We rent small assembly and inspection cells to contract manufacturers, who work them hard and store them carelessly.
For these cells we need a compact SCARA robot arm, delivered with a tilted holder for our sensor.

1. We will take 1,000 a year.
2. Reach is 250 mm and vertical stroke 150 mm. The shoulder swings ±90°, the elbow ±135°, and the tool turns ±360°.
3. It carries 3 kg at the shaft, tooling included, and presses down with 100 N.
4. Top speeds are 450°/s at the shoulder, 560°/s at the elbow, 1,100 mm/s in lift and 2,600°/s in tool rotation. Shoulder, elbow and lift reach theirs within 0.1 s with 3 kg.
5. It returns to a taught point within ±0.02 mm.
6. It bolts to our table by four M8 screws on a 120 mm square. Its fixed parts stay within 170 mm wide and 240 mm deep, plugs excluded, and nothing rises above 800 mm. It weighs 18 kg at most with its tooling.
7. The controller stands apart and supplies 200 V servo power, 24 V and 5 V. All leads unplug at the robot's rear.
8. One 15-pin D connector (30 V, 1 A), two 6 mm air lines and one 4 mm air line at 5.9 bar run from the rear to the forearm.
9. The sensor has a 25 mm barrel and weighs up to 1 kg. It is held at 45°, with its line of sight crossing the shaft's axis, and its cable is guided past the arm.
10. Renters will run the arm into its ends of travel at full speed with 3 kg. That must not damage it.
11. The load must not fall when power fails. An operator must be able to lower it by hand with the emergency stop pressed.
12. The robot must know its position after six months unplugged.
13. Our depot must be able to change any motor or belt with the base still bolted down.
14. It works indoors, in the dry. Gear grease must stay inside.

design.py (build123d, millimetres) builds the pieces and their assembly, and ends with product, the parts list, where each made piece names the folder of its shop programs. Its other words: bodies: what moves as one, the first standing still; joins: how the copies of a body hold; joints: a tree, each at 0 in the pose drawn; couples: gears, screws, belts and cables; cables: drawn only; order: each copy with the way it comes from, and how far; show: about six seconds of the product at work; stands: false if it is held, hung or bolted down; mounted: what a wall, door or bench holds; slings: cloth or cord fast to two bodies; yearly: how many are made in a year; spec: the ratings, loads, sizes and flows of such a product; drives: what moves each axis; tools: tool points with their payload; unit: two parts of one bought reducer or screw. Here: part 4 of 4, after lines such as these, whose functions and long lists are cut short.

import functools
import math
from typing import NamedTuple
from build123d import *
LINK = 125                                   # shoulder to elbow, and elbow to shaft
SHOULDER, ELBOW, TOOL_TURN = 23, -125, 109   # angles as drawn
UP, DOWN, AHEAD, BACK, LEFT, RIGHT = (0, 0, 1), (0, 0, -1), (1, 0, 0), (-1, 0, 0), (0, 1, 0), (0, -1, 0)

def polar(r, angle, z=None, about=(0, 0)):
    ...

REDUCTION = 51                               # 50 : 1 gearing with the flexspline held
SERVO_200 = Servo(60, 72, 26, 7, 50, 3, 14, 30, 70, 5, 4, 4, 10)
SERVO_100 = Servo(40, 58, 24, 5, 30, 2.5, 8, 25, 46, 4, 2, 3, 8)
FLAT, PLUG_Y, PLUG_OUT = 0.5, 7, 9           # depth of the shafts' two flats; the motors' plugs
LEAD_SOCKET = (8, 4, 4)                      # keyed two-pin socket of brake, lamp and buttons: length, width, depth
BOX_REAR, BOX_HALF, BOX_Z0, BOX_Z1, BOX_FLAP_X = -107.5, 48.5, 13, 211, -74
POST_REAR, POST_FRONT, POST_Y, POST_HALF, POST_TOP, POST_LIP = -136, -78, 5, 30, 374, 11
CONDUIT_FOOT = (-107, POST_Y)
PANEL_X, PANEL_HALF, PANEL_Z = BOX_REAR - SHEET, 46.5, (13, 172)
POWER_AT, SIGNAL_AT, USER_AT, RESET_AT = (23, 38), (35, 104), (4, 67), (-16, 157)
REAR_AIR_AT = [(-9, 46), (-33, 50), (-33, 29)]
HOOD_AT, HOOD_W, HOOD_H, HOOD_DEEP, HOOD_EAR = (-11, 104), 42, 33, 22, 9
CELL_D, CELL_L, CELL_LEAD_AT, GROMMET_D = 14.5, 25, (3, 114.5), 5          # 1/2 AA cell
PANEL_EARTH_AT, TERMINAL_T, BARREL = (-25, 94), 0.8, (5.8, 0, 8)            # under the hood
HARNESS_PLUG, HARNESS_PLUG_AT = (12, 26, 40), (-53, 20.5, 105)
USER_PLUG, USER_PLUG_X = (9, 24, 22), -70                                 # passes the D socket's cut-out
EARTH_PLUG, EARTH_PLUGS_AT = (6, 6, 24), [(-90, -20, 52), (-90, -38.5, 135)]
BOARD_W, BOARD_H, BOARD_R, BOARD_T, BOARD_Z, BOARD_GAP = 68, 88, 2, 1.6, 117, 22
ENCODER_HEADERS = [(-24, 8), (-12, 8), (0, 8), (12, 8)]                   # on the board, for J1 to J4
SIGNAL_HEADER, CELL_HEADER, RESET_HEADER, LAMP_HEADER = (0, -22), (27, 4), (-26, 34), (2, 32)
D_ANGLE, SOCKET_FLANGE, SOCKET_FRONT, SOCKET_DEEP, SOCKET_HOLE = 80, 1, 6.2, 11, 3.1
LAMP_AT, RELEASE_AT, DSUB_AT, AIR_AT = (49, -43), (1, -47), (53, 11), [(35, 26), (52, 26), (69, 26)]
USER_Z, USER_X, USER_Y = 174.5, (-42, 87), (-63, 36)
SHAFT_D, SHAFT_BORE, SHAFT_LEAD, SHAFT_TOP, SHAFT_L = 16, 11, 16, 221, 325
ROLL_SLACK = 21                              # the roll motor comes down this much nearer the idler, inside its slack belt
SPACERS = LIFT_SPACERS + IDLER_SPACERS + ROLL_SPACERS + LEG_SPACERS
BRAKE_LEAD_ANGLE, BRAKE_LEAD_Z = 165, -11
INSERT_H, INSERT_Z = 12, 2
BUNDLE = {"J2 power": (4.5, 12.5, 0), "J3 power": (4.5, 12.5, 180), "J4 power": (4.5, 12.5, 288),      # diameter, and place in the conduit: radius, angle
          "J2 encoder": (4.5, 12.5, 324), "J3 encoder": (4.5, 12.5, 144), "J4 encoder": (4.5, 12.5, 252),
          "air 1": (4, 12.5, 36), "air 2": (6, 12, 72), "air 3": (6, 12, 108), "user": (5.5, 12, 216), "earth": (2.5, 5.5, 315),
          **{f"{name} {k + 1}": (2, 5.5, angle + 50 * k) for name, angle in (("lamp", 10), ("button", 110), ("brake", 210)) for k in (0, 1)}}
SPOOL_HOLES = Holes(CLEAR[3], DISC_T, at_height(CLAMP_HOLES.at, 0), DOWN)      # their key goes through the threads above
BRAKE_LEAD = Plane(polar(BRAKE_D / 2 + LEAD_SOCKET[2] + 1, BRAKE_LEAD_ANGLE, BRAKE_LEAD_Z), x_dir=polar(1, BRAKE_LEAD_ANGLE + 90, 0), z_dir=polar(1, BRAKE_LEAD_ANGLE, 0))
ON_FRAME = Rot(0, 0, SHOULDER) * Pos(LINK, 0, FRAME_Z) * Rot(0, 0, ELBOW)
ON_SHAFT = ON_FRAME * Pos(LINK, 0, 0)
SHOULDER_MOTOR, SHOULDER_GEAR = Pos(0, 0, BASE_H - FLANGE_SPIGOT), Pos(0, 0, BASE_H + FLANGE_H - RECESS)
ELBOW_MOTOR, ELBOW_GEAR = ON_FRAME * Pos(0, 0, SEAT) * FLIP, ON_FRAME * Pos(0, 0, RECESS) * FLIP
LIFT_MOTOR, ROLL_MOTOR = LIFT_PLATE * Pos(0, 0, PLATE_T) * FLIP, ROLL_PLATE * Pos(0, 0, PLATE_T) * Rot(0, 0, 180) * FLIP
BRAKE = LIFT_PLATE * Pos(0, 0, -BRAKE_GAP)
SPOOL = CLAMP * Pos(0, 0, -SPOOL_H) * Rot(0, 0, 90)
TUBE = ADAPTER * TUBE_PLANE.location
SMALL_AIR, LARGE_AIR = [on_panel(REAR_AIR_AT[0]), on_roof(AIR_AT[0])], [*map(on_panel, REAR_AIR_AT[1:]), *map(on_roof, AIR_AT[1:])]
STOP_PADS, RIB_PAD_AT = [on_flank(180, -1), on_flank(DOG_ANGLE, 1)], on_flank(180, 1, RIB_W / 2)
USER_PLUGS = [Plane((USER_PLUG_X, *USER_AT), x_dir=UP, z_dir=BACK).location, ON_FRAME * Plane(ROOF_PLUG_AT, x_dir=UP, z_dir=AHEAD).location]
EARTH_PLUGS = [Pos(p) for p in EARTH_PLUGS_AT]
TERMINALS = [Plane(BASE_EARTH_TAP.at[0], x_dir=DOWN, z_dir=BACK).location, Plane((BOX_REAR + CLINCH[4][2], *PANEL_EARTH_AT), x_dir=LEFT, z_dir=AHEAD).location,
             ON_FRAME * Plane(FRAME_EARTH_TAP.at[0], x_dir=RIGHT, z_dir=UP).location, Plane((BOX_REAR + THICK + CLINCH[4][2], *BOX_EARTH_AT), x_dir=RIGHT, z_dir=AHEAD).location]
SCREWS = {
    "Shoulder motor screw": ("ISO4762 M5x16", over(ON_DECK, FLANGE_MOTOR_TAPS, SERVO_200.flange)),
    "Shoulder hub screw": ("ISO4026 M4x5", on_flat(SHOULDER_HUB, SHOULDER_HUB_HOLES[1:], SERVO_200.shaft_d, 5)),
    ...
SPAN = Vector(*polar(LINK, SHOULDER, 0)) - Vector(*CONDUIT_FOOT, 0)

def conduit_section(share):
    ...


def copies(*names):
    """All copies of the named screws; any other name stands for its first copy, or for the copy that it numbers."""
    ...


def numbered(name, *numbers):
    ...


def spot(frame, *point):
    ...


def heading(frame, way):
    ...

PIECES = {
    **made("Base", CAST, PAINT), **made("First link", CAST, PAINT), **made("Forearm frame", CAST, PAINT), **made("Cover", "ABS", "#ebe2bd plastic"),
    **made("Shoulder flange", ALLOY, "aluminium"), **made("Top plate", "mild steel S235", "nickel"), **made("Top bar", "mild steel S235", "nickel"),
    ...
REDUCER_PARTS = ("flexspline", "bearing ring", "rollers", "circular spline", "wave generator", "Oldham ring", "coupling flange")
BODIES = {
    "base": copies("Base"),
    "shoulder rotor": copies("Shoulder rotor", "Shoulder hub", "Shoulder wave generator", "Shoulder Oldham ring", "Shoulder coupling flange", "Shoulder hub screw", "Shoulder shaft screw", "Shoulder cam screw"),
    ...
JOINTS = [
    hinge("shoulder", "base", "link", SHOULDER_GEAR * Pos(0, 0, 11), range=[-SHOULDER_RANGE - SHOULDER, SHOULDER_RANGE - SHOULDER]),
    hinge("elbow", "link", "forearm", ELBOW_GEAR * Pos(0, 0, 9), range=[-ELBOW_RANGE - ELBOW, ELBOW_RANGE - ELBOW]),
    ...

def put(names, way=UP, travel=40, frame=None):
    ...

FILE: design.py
def drive_in(*names, deep=0):
    """Steps that drive the named screws, each along its own axis; deep: how far down a channel they sit."""
    steps = []
    for name in names:
        ways = {}
        for k, place in enumerate(SCREWS[name][1], 1):
            ways.setdefault(tuple(round(v, 4) + 0 for v in heading(place, UP)), []).append(f"{name}-{k}")
        steps += [{"put": these, "from": list(way), "travel": float(SCREWS[name][0].split("x")[1]) + 4 + deep} for way, these in ways.items()]
    return steps


def first(*names):
    return {"put": copies(*names)}


def group(name, steps, way=UP, travel=80, frame=None):
    return [{"group": name, "steps": steps}, {"put": ["@" + name], "from": heading(frame or Pos(), way), "travel": travel}]


def servo(k):
    return [f"Servo {part}-{k}" for part in ("stator", "rotor", "encoder")]


def belt(name):
    """An endless belt is slipped over its flanged pulley on the bench, while that is open from below; its other pulley enters the loop later."""
    return {"put": copies(name), "in_place": "threaded"}


ORDER = [
    first("Base"), put(numbered("Top plate dowel", 1, 2)),
    *group("shoulder drive", [first("Shoulder stator", "Shoulder rotor", "Shoulder encoder"), put("Shoulder hub"), *drive_in("Shoulder shaft screw", "Shoulder hub screw"),
                              put("Shoulder O-ring-3", UP, 55), put("Shoulder flange", UP, 55), *drive_in("Shoulder motor screw")], UP, 110),
    *drive_in("Flange screw"), put("Shoulder O-ring-1"), put([f"Shoulder {p}" for p in REDUCER_PARTS]), *drive_in("Shoulder ring screw", "Shoulder cam screw"), put("Shoulder O-ring-2"),
    *group("top plate", [first("Top plate"), put("Top bar", AHEAD), *drive_in("Top bar screw"), put(numbered("Post pin", 1, 2)), put(["Post sleeve", "Bar sleeve"])], UP, 60),
    *drive_in("Top plate bolt"), put("Earth terminal-1", BACK), *drive_in("Base earth screw"),
    *group("first link", [first("First link"), *[put(f"Stop pad-{k}", UP, 15, place) for k, place in enumerate(STOP_PADS, 1)], put("Rib pad", UP, 15, RIB_PAD_AT),
                          put("Buffer bush-1"), *drive_in("Buffer screw", "Link side screw", "Barrel screw"), put("Buffer sleeve-1")]),
    *drive_in("Shoulder output screw"), put("Shoulder cap"), *drive_in("Shoulder cap screw"),
    *group("forearm", [
        first("Forearm frame"), put(numbered("Buffer bush", 2, 3), DOWN), *drive_in("Elbow stop screw"), put(numbered("Buffer sleeve", 2, 3), DOWN),
        put("Elbow motor ring", UP, 50), *group("elbow motor", [first(*servo(1)), put("Elbow hub", DOWN), *drive_in("Elbow shaft screw", "Elbow hub screw")]), *drive_in("Elbow motor screw", deep=75),
        put("Elbow O-ring-1", DOWN), put([f"Elbow {p}" for p in REDUCER_PARTS], DOWN), *drive_in("Elbow ring screw", "Elbow cam screw"), put("Elbow O-ring-2", DOWN),
        put(numbered("Spacer", *range(1, len(SPACERS) + 1)), UP, 55),
        put(["Spline nut ring", "Spline nut"], UP, 85), *drive_in("Spline flange screw"), put("Spline pulley"), *drive_in("Spline pulley screw"),
        # Each unit is screwed down before the next comes, and slid to tension its belt at the end; the pinions sit flush with their shafts' ends.
        # The idler's bearings are pressed onto their shaft by their inner rings, and then slid into the holder; its belts come down over the spacers that they enclose
        *group("idler", [first("Idler shaft"), put(["Idler bearing outer-2", "Idler bearing inner-2"], DOWN, 70), put("Inner spacer", DOWN, 60), put("Bearing spacer", DOWN, 60),
                         put(["Idler bearing outer-1", "Idler bearing inner-1"], DOWN, 50), put("Idler holder", DOWN, 70), put(numbered("Keeper washer", 1, 2)), *drive_in("Keeper screw"),
                         put("Idler pulley", DOWN), *drive_in("Idler pulley screw"), put("Idler pinion", DOWN), *drive_in("Idler pinion screw"), belt("First roll belt"), belt("Second roll belt")]),
        *drive_in("Holder screw"),
        {"group": "roll drive", "steps": [first("Roll plate"), put(servo(3)), *drive_in("Roll motor screw", deep=75), put("Pinion", DOWN), *drive_in("Roll pinion screw")]},
        {"put": ["@roll drive"], "path": [[ROLL_SLACK * v for v in heading(ON_FRAME, AHEAD)], [0, 0, 80]]}, put(numbered("Plate screw", 4, 5, 6), UP, 100),
        # the lift belt goes on before the brake's spacers cage its pulley, and the screw's pulley comes down into its loop
        *group("lift drive", [first("Lift plate"), put(servo(2)), *drive_in("Lift motor screw", deep=75), put("Lift pulley", DOWN), *drive_in("Lift pulley screw"), belt("Lift belt"),
                              put(numbered("Brake spacer", 1, 2, 3), DOWN), put(["Brake", "Brake disc"], DOWN), *drive_in("Brake screw")]),
        put(numbered("Plate screw", 1, 2, 3), UP, 100),
        *group("ball screw", [first("Shaft", "Screw nut ring", "Screw nut"), put("Nut housing", UP, 180), *drive_in("Screw flange screw"),
                              put("Screw pulley", DOWN, 160), *drive_in("Screw pulley screw")], UP, 170),
        *drive_in("Housing screw", deep=85),
        put("Nut buffer", UP, 150), put("Stop nut"), put("Stop buffer", DOWN, 60), put("Stop collar", DOWN, 60), *drive_in("Collar screw"),
    ], UP, 60),
    *drive_in("Elbow output screw"), put("Elbow cap", DOWN, 2), *drive_in("Elbow cap screw"),
    *group("rear box", [first("Rear box"), put([*numbered("Clinch nut", 1, 2, 3, 4), "Earth nut-2"], AHEAD, 60),
                        *group("cable post", [first("Cable post"), *group("post top", [first("Post top"), put("Post nut", DOWN)]), put(numbered("Clinch nut", 5, 6, 7, 8), AHEAD, 10)], BACK, 40),
                        {"put": copies("Edge trim"), "path": [[-27, 0, 0], [0, 0, -60]]}, put("Earth terminal-4", AHEAD, 60), *drive_in("Box earth screw")], BACK, 30), *drive_in("Box screw"),
    put(["Conduit fitting-1", "Conduit cap-1"]),
    *group("user plate", [
        first("User plate"), put("User plug-2", DOWN, 90), put("User connector-2"), put(numbered("Jack post", 5, 6), UP, 12),
        put(["Conduit fitting-2", "Conduit cap-2"]), put(["Lamp", "Lamp lens"]), put(["Push button-2", "Air fitting 4-2", "Air fitting 6-3", "Air fitting 6-4"]),
        put(["Conduit nut", "Lamp nut", *numbered("Roof panel nut", 1, 2, 3, 4)], DOWN, 25)], UP, 140),
    *drive_in("Leg screw"),
    # the harness is plugged and earthed in the open forearm; cover and conduit go over its free end, which is then plugged in the open base
    put("Cable insert-2", UP, 50), put("Earth terminal-3", UP, 50), *drive_in("Frame earth screw"), put("Cover", UP, 175), *drive_in("Cover screw", "Nose screw"),
    put("Cable insert-1", UP, 50), put("Conduit"), put("Harness plug", BACK, 70), put(numbered("Earth plug", 1, 2), BACK, 70),

    # each D socket comes with a short lead, whose plug goes through its cut-out; the plate is plugged while it stands 100 mm off, and the service loops fold back into the base
    *group("connector plate", [
        first("Connector plate"), put([*numbered("Clinch nut", 9, 10, 11, 12), "Earth nut-1"], AHEAD), put("Earth terminal-2", AHEAD), *drive_in("Plate earth screw"),
        put("Escutcheon", BACK), put("User plug-1", BACK, 60), put(["Power connector", "Signal connector", "User connector-1", "Push button-1", "Air fitting 4-1", "Air fitting 6-1", "Air fitting 6-2"], BACK),
        put(["Power connector nut", *numbered("Rear panel nut", 1, 2, 3, 4)], AHEAD), put(numbered("Jack post", 1, 2, 3, 4), BACK, 12), put(numbered("Socket nut", 1, 2, 3, 4), AHEAD),
        put(["Cell holder", "Grommet"], BACK), *drive_in("Cell holder screw"), put("Backup cell", BACK), put("Battery hood", BACK), *drive_in("Hood screw"),
        put(numbered("Board spacer", 1, 2, 3, 4), AHEAD), *drive_in("Board spacer screw"), put("Relay board", AHEAD), *drive_in("Board screw")], BACK, 100),
    *drive_in("Connector plate screw"), put("Post cover", BACK), *drive_in("Post cover screw"),
    *group("strip", [first("Strip"), put(numbered("Tie mount", 1, 2, 3), AHEAD, 20, ON_FRAME), *drive_in("Tie mount screw")], AHEAD, 40, ON_FRAME), *drive_in("Strip screw"),
    put("Tool clamp", DOWN), *drive_in("Clamp screw"),
    {"group": "tool", "steps": [first("Tool bracket"), put("Tool tube", DOWN, 40, TUBE), put("Tool ring", UP, 20, TUBE), *drive_in("Ring screw", "Tube screw"),
                                put("Tool adapter"), *drive_in("Adapter screw"), put("Tool spool"),
                                *[{"put": [f"Spool screw-{k}"], "path": [[0, 0, 14], [40 * v for v in heading(SPOOL, p)]]} for k, p in enumerate(SPOOL_HOLES.at, 1)]]},
    {"put": ["@tool"], "path": [[0, 0, -10], [0, -90, 0]]}, put(numbered("Clamp flange screw", 1, 2, 4), UP, 16),
    {"put": ["Clamp flange screw-3"], "path": [[0, 0, 12.02], [0, -60, 0]]},      # from the side, under the top bar
]


# ---------------------------------------------------------------- cables
def run(body, frame, *points):
    return [[body, spot(frame, *p), heading(frame, way)] for p, way in points]


def backwards(points):
    return [[body, p, [-v for v in way]] for body, p, way in points[::-1]]


def bend(x, lane, z, r, start, end):
    """The points of a bend about (x, z), in an upright lane that runs along x; angles count from +x toward +z."""
    way = 1 if end > start else -1
    return [((x + r * math.cos(a), lane, z + r * math.sin(a)), (-way * math.sin(a), 0, way * math.cos(a))) for a in map(math.radians, range(start, end + way, 45 * way))]


def under_motor(down, lane, top, socket):
    """A service loop: down inside the base at x = down, forward at a height under the motor, and back into a socket."""
    z = socket[2]
    return [*bend(down + LOOP_R, lane, top + LOOP_R, LOOP_R, 180, 270), *bend(LOOP_X, lane, (top + z) / 2, (top - z) / 2, 90, -90), (socket, BACK)]


def to_plug(lane):
    """From under the post, down into the harness's plug."""
    x, _, z = HARNESS_PLUG_AT
    return [((x, lane, z + HARNESS_PLUG[2] / 2 + above), DOWN) for above in (13, 0)]


def from_plug(lane, *points):
    x, _, z = HARNESS_PLUG_AT
    return run("base", Pos(), ((x, lane, z - HARNESS_PLUG[2] / 2), DOWN), *points)


def hanging_loop(down, lane, r, bottom, header):
    """A service loop that hangs in the hatch, and rises again to a header on the board."""
    y, z, up = header[0], BOARD_Z + header[1], down - 2 * r
    way = (BOARD_FACE - up, y - lane, 0)
    return [*bend(down - r, lane, bottom + r, r, 0, -180), ((up, lane, z - math.hypot(*way)), UP), ((BOARD_FACE, y, z), way)]


def to_header(down, lane, r, bottom, header):
    return [((down, lane, 135), DOWN), *hanging_loop(down, lane, r, bottom, header)]


def plug(frame, servo_size, signal):
    """The mouth of a motor's power or signal plug."""
    return frame * Pos(-servo_size.square / 2 - PLUG_OUT / 2, PLUG_Y * (-1 if signal else 1), -servo_size.body + (-9 if signal else 12))


def to_motor(frame, signal):
    x, y, z = (ON_FRAME.inverse() * plug(frame, SERVO_100, signal)).position
    return [((x, y, z + (8 if signal else 24)), DOWN), ((x, y, z), DOWN)]


def to_roof(at, depth, low=141):
    """Down from the conduit and up again into something under the roof."""
    return [((at[0] / 2, at[1] / 2, low), (*at, 0)), ((*at, USER_Z - depth), UP)]


def to_brake(lane):
    floor = ON_FRAME.inverse() * BRAKE * BRAKE_LEAD.location * Pos(-lane, 0, -LEAD_SOCKET[2])
    return [((10, 27 + lane, 105), DOWN), ((10, 27 + lane, 42), DOWN), ((25, 18.5 + lane, 19), (1, -0.4, -0.15)), (tuple(floor.position), polar(-1, BRAKE_LEAD_ANGLE, 0))]


def plug_end(frame, size, end):
    """The contacts in one half (1 or -1) of an in-line plug, passed along its own z."""
    return spot(frame, 0, 0, end * size[2] / 4), heading(frame, UP)


def into_terminal(frame):
    return spot(frame, *BARREL), heading(frame, DOWN)


def out_of_terminal(frame):
    return spot(frame, *BARREL), heading(frame, UP)


def harness(name, finish, rear, front):
    """One cable from the rear plate through post and conduit into the forearm."""
    d, radius, angle = BUNDLE[name]
    arch = [(s < 0.5, conduit_section(s)) for s in (0.06, 0.15, 0.25, 0.35, 0.44, 0.56, 0.65, 0.75, 0.84, 0.92)]
    across = polar(radius, angle, 0)
    low, high = [Vector(conduit_section(s).from_local_coords(across)) for s in (0, 1)]
    x, y = low.X - CONDUIT_FOOT[0], low.Y - CONDUIT_FOOT[1]
    mouth = (ON_FRAME.inverse() * Pos(high)).position
    across_box = rear[0][0][1] - POST_Y - 1.4 * y
    post = run("base", Pos(), ((low.X, low.Y, POST_TOP + INSERT_H), DOWN), ((low.X, low.Y, 275), DOWN), ((-97 + 0.7 * x, POST_Y + 1.4 * y, 208), (0.15, 0, -1)),
               ((-76 + 0.4 * x, rear[0][0][1] - 0.6 * across_box, 173), (0.6, across_box / 80, -0.8)), *rear)
    through = backwards(post) + [p for near, section in arch for p in run("post swivel" if near else "roof swivel", section.location, (across, UP))]
    return {"d": d, "finish": finish, "through": through + run("forearm", ON_FRAME, *[((mouth.X, mouth.Y, USER_Z + z), DOWN) for z in (INSERT_H, -6)], *front)}


POWER_BACK, AIR_BACK, SOCKET_BACK, BOARD_FACE = PANEL_X + 16, PANEL_X + 14, PANEL_X + SOCKET_DEEP, BOX_REAR + BOARD_GAP + BOARD_T
POWER_LEAD, SIGNAL_LEAD, TUBING, EARTH = "black rubber", "grey plastic", "#2f6fd0 plastic", "#7cae2c plastic"
LOOP_X, LOOP_R = -10, 20                     # every lead to the connector plate is long enough for the plate to stand 100 mm off
ROOF_PLUG = ON_FRAME.inverse() * USER_PLUGS[1]
SHOULDER_PLUGS = [tuple(plug(SHOULDER_MOTOR, SERVO_200, signal).position) for signal in (False, True)]
POWER_LANES, EARTH_LANE = [HARNESS_PLUG_AT[1] + y for y in (-2.5, 2.5, 7.5)], HARNESS_PLUG_AT[1] - 7.5
# Supplies, all from the controller in its own cabinet, which holds the breaker and the fuses; its two-channel stop and guard circuit cuts the motors' power and
# the BRAKE line, but not the 24 V feed, and shorts the motors' windings. The robot works in a guarded cell.
#   200 V three-phase servo outputs, 2 A rated and 6 A peak (J1), 0.9 A and 2.8 A (J2, J3), 0.9 A and 1.6 A (J4, held to what its second belt bears):
#     power connector (U, V, W and earth of each motor on pins 1 to 16, the two earths below on 17 and 18), the harness's plug (J2 to J4), a 4 x 0.5 mm2 cable to each motor's power plug
#   5 V, 0.6 A: signal connector, relay board, a screened cable to each encoder's signal plug
#   3.6 V, 0.2 mA: backup cell, relay board (resistor and Schottky diode), the same screened cables; the rear button resets the encoders. Nothing else feeds this rail,
#     so the encoders see the cell (3.35 V when new) and warn at 3.1 V; the controller also reads it through 1 megohm
#   24 V, 0.3 A, never cut: signal connector, relay board, the release button, the brake's coil; so the button frees the shaft with the guard open or the stop pressed
#   24 V, switched: BRAKE (a relay contact, 0.25 A, through a diode to the same coil; a 33 V clamp lets the brake close in about 20 ms) and LAMP;
#     two leads each run to the keyed sockets of brake, button and lamp
#   earth: one pin of the power connector to the connector plate's terminal, by a plug to the base's, and by another to that of rear box and post; a second pin by the
#     harness's plug to the forearm frame. All seats are masked from paint, and toothed washers lock these screws and bond the post's cover
#   user wiring, 30 V 1 A: D-sub, plug, harness, plug, D-sub; air, 0.59 MPa: two 6 mm tubes and one 4 mm tube, union to union
CABLES = [
    *[harness(f"J{k} power", POWER_LEAD, to_plug(lane), to_motor(motor, False)) for k, lane, motor in zip((2, 3, 4), POWER_LANES, (ELBOW_MOTOR, LIFT_MOTOR, ROLL_MOTOR))],
    *[{"d": 4.5, "finish": POWER_LEAD, "through": from_plug(lane, ((HARNESS_PLUG_AT[0], lane, 68), DOWN), ((-77, lane, 44), BACK), ((POWER_BACK, lane, 44), BACK))} for lane in POWER_LANES],
    *[harness(f"J{k + 1} encoder", SIGNAL_LEAD, to_header(-42, lane, 14, 78, ENCODER_HEADERS[k]), to_motor(motor, True))
      for k, lane, motor in zip((1, 2, 3), (-12, -2, 4), (ELBOW_MOTOR, LIFT_MOTOR, ROLL_MOTOR))],
    harness("air 1", TUBING, under_motor(-53, -18, 102, (AIR_BACK, *REAR_AIR_AT[0])), to_roof(AIR_AT[0], 14, 145)),
    harness("air 2", TUBING, under_motor(-61, -32, 92, (AIR_BACK, *REAR_AIR_AT[1])), to_roof(AIR_AT[1], 14, 137)),
    harness("air 3", TUBING, under_motor(-53, -32, 100, (AIR_BACK, *REAR_AIR_AT[2])), to_roof(AIR_AT[2], 14, 137)),
    harness("user", SIGNAL_LEAD, under_motor(-40, 22, 102, plug_end(USER_PLUGS[0], USER_PLUG, -1)[0]), [((-18, -11, 138), (0, -0.7, -1)), plug_end(ROOF_PLUG, USER_PLUG, -1)]),
    {"d": 5.5, "finish": SIGNAL_LEAD, "through": run("base", Pos(), plug_end(USER_PLUGS[0], USER_PLUG, 1), ((SOCKET_BACK, *USER_AT), BACK))},
    {"d": 5.5, "finish": SIGNAL_LEAD, "through": run("forearm", ON_FRAME, plug_end(ROOF_PLUG, USER_PLUG, 1), ((46, -10, 136), (0.5, 0.7, 0.6)), ((*DSUB_AT, USER_Z - SOCKET_DEEP), UP))},
    *[harness(f"{name} {k + 1}", colour, to_header(-50, pin + 2.5 * k - 1, 6.5, 115, (LAMP_HEADER[0] + pin + 2.5 * k, LAMP_HEADER[1])), front(2.4 * k - 1.2)) for k, colour in enumerate(("red plastic", "black plastic"))
      for name, pin, front in (("lamp", -6.25, lambda u: to_roof((LAMP_AT[0] + u, LAMP_AT[1]), 20 - LEAD_SOCKET[2])),
                               ("button", -1.25, lambda u: to_roof((RELEASE_AT[0] + u, RELEASE_AT[1]), 15 - LEAD_SOCKET[2])), ("brake", 3.75, to_brake))],
    harness("earth", EARTH, to_plug(EARTH_LANE), [((-22, -9, 148), (-1, -0.2, -0.4)), ((-50, -9, 138), (-1, 0.1, -0.6)), ((-68, 1, 90), DOWN), into_terminal(ON_FRAME.inverse() * TERMINALS[2])]),
    *[{"d": 2.5, "finish": EARTH, "through": through} for through in (
        run("base", Pos(), ((POWER_BACK, 14, 36), AHEAD), ((-82, 4, 48), (0, -0.7, 0.7)), ((-90, -12, 64), (0, -0.4, 1)), ((-89, -16, 84), UP), into_terminal(TERMINALS[1])),
        backwards(run("base", Pos(), plug_end(EARTH_PLUGS[0], EARTH_PLUG, 1), ((-89, -20, 84), UP), into_terminal(TERMINALS[1]))),
        backwards(run("base", Pos(), out_of_terminal(TERMINALS[0]), ((-88, -40.7, 82), DOWN), ((-80, -31, 62), (0.3, 0.8, -0.5)), *bend(-82, -20, 36, 8, 0, -180), plug_end(EARTH_PLUGS[0], EARTH_PLUG, -1))),
        run("base", Pos(), out_of_terminal(TERMINALS[0]), ((-89, -40, 106), UP), plug_end(EARTH_PLUGS[1], EARTH_PLUG, -1)),
        run("base", Pos(), plug_end(EARTH_PLUGS[1], EARTH_PLUG, 1), ((-87, -34, 168), (0.2, 0.6, 0.8)), ((-86, -22, 176), (-0.3, 1, 0.2)), into_terminal(TERMINALS[3])),
        from_plug(EARTH_LANE, ((HARNESS_PLUG_AT[0], EARTH_LANE, 62), DOWN), ((-75, EARTH_LANE, 41), BACK), ((POWER_BACK, EARTH_LANE, 41), BACK)))],
    {"d": 4.5, "finish": POWER_LEAD, "through": run("base", Pos(), (SHOULDER_PLUGS[0], DOWN), *under_motor(*SHOULDER_PLUGS[0][:2], 90, (POWER_BACK, POWER_AT[0], 33)))},
    {"d": 4.5, "finish": SIGNAL_LEAD, "through": run("base", Pos(), (SHOULDER_PLUGS[1], DOWN), *hanging_loop(SHOULDER_PLUGS[1][0], ENCODER_HEADERS[0][0], 17, 55, ENCODER_HEADERS[0]))},
    {"d": 6, "finish": SIGNAL_LEAD, "through": run("base", Pos(), ((BOARD_FACE, SIGNAL_HEADER[0] + 9, BOARD_Z + SIGNAL_HEADER[1]), AHEAD), ((-70, 23, 98), (0, 1, 0.2)), ((-84, 37.5, 102), (-1, 0, 0.2)), ((SOCKET_BACK, 37, SIGNAL_AT[1]), BACK))},
    {"d": 2, "finish": "red plastic", "through": run("base", Pos(), ((PANEL_X - 11, HOOD_AT[0] + CELL_L / 2 + 1, HOOD_AT[1] + 5), (0, 0.2, 1)), ((PANEL_X - 2, *CELL_LEAD_AT), AHEAD), ((PANEL_X + 4, *CELL_LEAD_AT), AHEAD), ((-96, 13, 118), (0.7, 0.7, 0.2)),
                                                     ((BOX_REAR + BOARD_GAP, CELL_HEADER[0], BOARD_Z + CELL_HEADER[1]), AHEAD))},
    {"d": 2, "finish": "white plastic", "through": run("base", Pos(), ((PANEL_X + 14 - LEAD_SOCKET[2], *RESET_AT), AHEAD), ((PANEL_X + 15, *RESET_AT), (1, -0.3, -0.1)), ((BOX_REAR + BOARD_GAP, RESET_HEADER[0], BOARD_Z + RESET_HEADER[1]), (1, -0.6, -0.4)))},
]


def pose(shoulder, elbow, lift, roll, seconds):
    span = Vector(*polar(LINK, shoulder, 0)) - Vector(*CONDUIT_FOOT, 0)
    swing = math.degrees(math.atan2(span.Y, span.X) - math.atan2(SPAN.Y, SPAN.X))
    turns = {"shoulder": shoulder - SHOULDER, "elbow": elbow - ELBOW}
    return {"move": {**turns, "lift": lift, "roll": roll, "post swivel": round(swing, 1), "roof swivel": round(swing - sum(turns.values()), 1)}, "seconds": seconds}


CLINCHED = [*((f"Clinch nut-{4 * k + n}", f"{sheet}-1") for k, sheet in enumerate(("Rear box", "Cable post", "Connector plate")) for n in (1, 2, 3, 4)), ("Earth nut-1", "Connector plate-1"), ("Earth nut-2", "Rear box-1")]
product = {
    "name": "Compact SCARA robot, 250 mm reach",
    "yearly": 1000,
    "pieces": PIECES,
    "bodies": BODIES,
    "joints": JOINTS,
    "joins": [["Cable post-1", "Rear box-1", "weld"], ["Post top-1", "Cable post-1", "weld"], ["Post nut-1", "Post top-1", "weld"],      # TIG, before the powder coat
              *[[pad, "First link-1", "glue"] for pad in ("Stop pad-1", "Stop pad-2", "Rib pad-1")], ["Nut buffer-1", "Screw nut-1", "glue"],      # bonded to bare metal; a blow only presses them on
              *[[f"Top plate dowel-{k}", "Base-1", "press"] for k in (1, 2)], ["Post pin-1", "Top plate-1", "press"], ["Post pin-2", "Top bar-1", "press"],
              ["Post sleeve-1", "Post pin-1", "press"], ["Bar sleeve-1", "Post pin-2", "press"], ["Edge trim-1", "Rear box-1", "clamp"],
              *[[f"Buffer sleeve-{k}", screw, "press"] for k, screw in enumerate(copies("Buffer screw", "Elbow stop screw"), 1)],
              ["Stop nut-1", "Shaft-1", "clamp"], ["Stop collar-1", "Shaft-1", "clamp"], ["Stop buffer-1", "Shaft-1", "press"], ["Tool clamp-1", "Shaft-1", "clamp"],
              *[[f"Idler bearing inner-{k}", "Idler shaft-1", "press"] for k in (1, 2)],
              *[[f"Cable insert-{k}", f"Conduit fitting-{k}", "press"] for k in (1, 2)],
              *[[nut, sheet, "press"] for nut, sheet in CLINCHED],      # clinched: the sheet flows into the nut's groove
              ["Backup cell-1", "Cell holder-1", "snap"], ["Grommet-1", "Connector plate-1", "snap"], *[["Conduit-1", f"Conduit cap-{k}", "snap"] for k in (1, 2)]],
    "slings": [["Conduit-1", "post swivel", "roof swivel"]],      # a springy hose that stands by itself and bends as the arm swings
    "couples": [
        {"follows": "shoulder rotor", "drive": "shoulder", "ratio": REDUCTION, "between": ["Shoulder wave generator-1", "Shoulder circular spline-1"], "unit": True},
        {"follows": "elbow rotor", "drive": "elbow", "ratio": -REDUCTION, "between": ["Elbow wave generator-1", "Elbow circular spline-1"], "unit": True},
        {"follows": "screw nut", "drive": "lift", "ratio": -360 / SHAFT_LEAD, "between": ["Screw nut-1", "Shaft-1"], "unit": True},
        {"follows": "lift rotor", "drive": "screw nut", "between": ["Lift pulley-1", "Screw pulley-1"], "belt": "Lift belt-1"},
        {"follows": "idler", "drive": "roll", "between": ["Idler pinion-1", "Spline pulley-1"], "belt": "Second roll belt-1"},
        {"follows": "roll rotor", "drive": "idler", "between": ["Pinion-1", "Idler pulley-1"], "belt": "First roll belt-1"},
    ],
    "drives": [
        {"joint": "shoulder", "by": ["Shoulder stator-1", "Shoulder rotor-1"], "rated": 24, "peak": 56, "speed": 450, "brake": False},
        {"joint": "elbow", "by": ["Servo stator-1", "Servo rotor-1"], "rated": 7, "peak": 23, "speed": 560, "brake": False},
        {"joint": "lift", "by": ["Servo stator-2", "Servo rotor-2"], "rated": 110, "peak": 330, "speed": 1100, "brake": True, "with": "roll"},
        {"joint": "roll", "by": ["Servo stator-3", "Servo rotor-3"], "rated": 2.6, "peak": 5.2, "speed": 2600, "brake": False},      # what the second belt bears
    ],
    "tools": [{"on": "Shaft-1", "at": spot(ON_SHAFT, 0, 0, SHAFT_TOP - SHAFT_L), "payload_kg": 3}],
    "order": ORDER,
    "cables": CABLES,
    "stands": False,      # bolted to its table by four M8, which are the user's
    "mounted": ["Base-1"],
    "show": [{"light": True, "seconds": 0.2}, pose(SHOULDER, -70, 0, 0, 0.6), pose(-42, -25, 25, 0, 0.9), pose(-42, -25, -35, 0, 0.4), pose(-42, -25, 25, 0, 0.4),
             pose(52, 20, 25, 180, 1.3), pose(52, 20, -35, 180, 0.4), pose(52, 20, 25, 180, 0.4), pose(SHOULDER, -70, 0, 0, 0.9), pose(SHOULDER, ELBOW, 0, 0, 0.6)],
    "spec": {"grams": 14000 + 1100, "volts": 200, "watts": 500, "mates": [["Base-1", "holes 120"]],
             "flows": [{"of": "air", "bar": 5.9, "in": spot(rear, 0, 0, 12), "out": spot(roof, 0, 0, 12), "bore": 2} for rear, roof in (SMALL_AIR, LARGE_AIR[::2], LARGE_AIR[1::2])],
             "loads": [{"on": "Shaft-1", "newtons": 100, "way": [0, 0, 1], "at": spot(ON_SHAFT, 0, 0, SHAFT_TOP - SHAFT_L)}]},
}
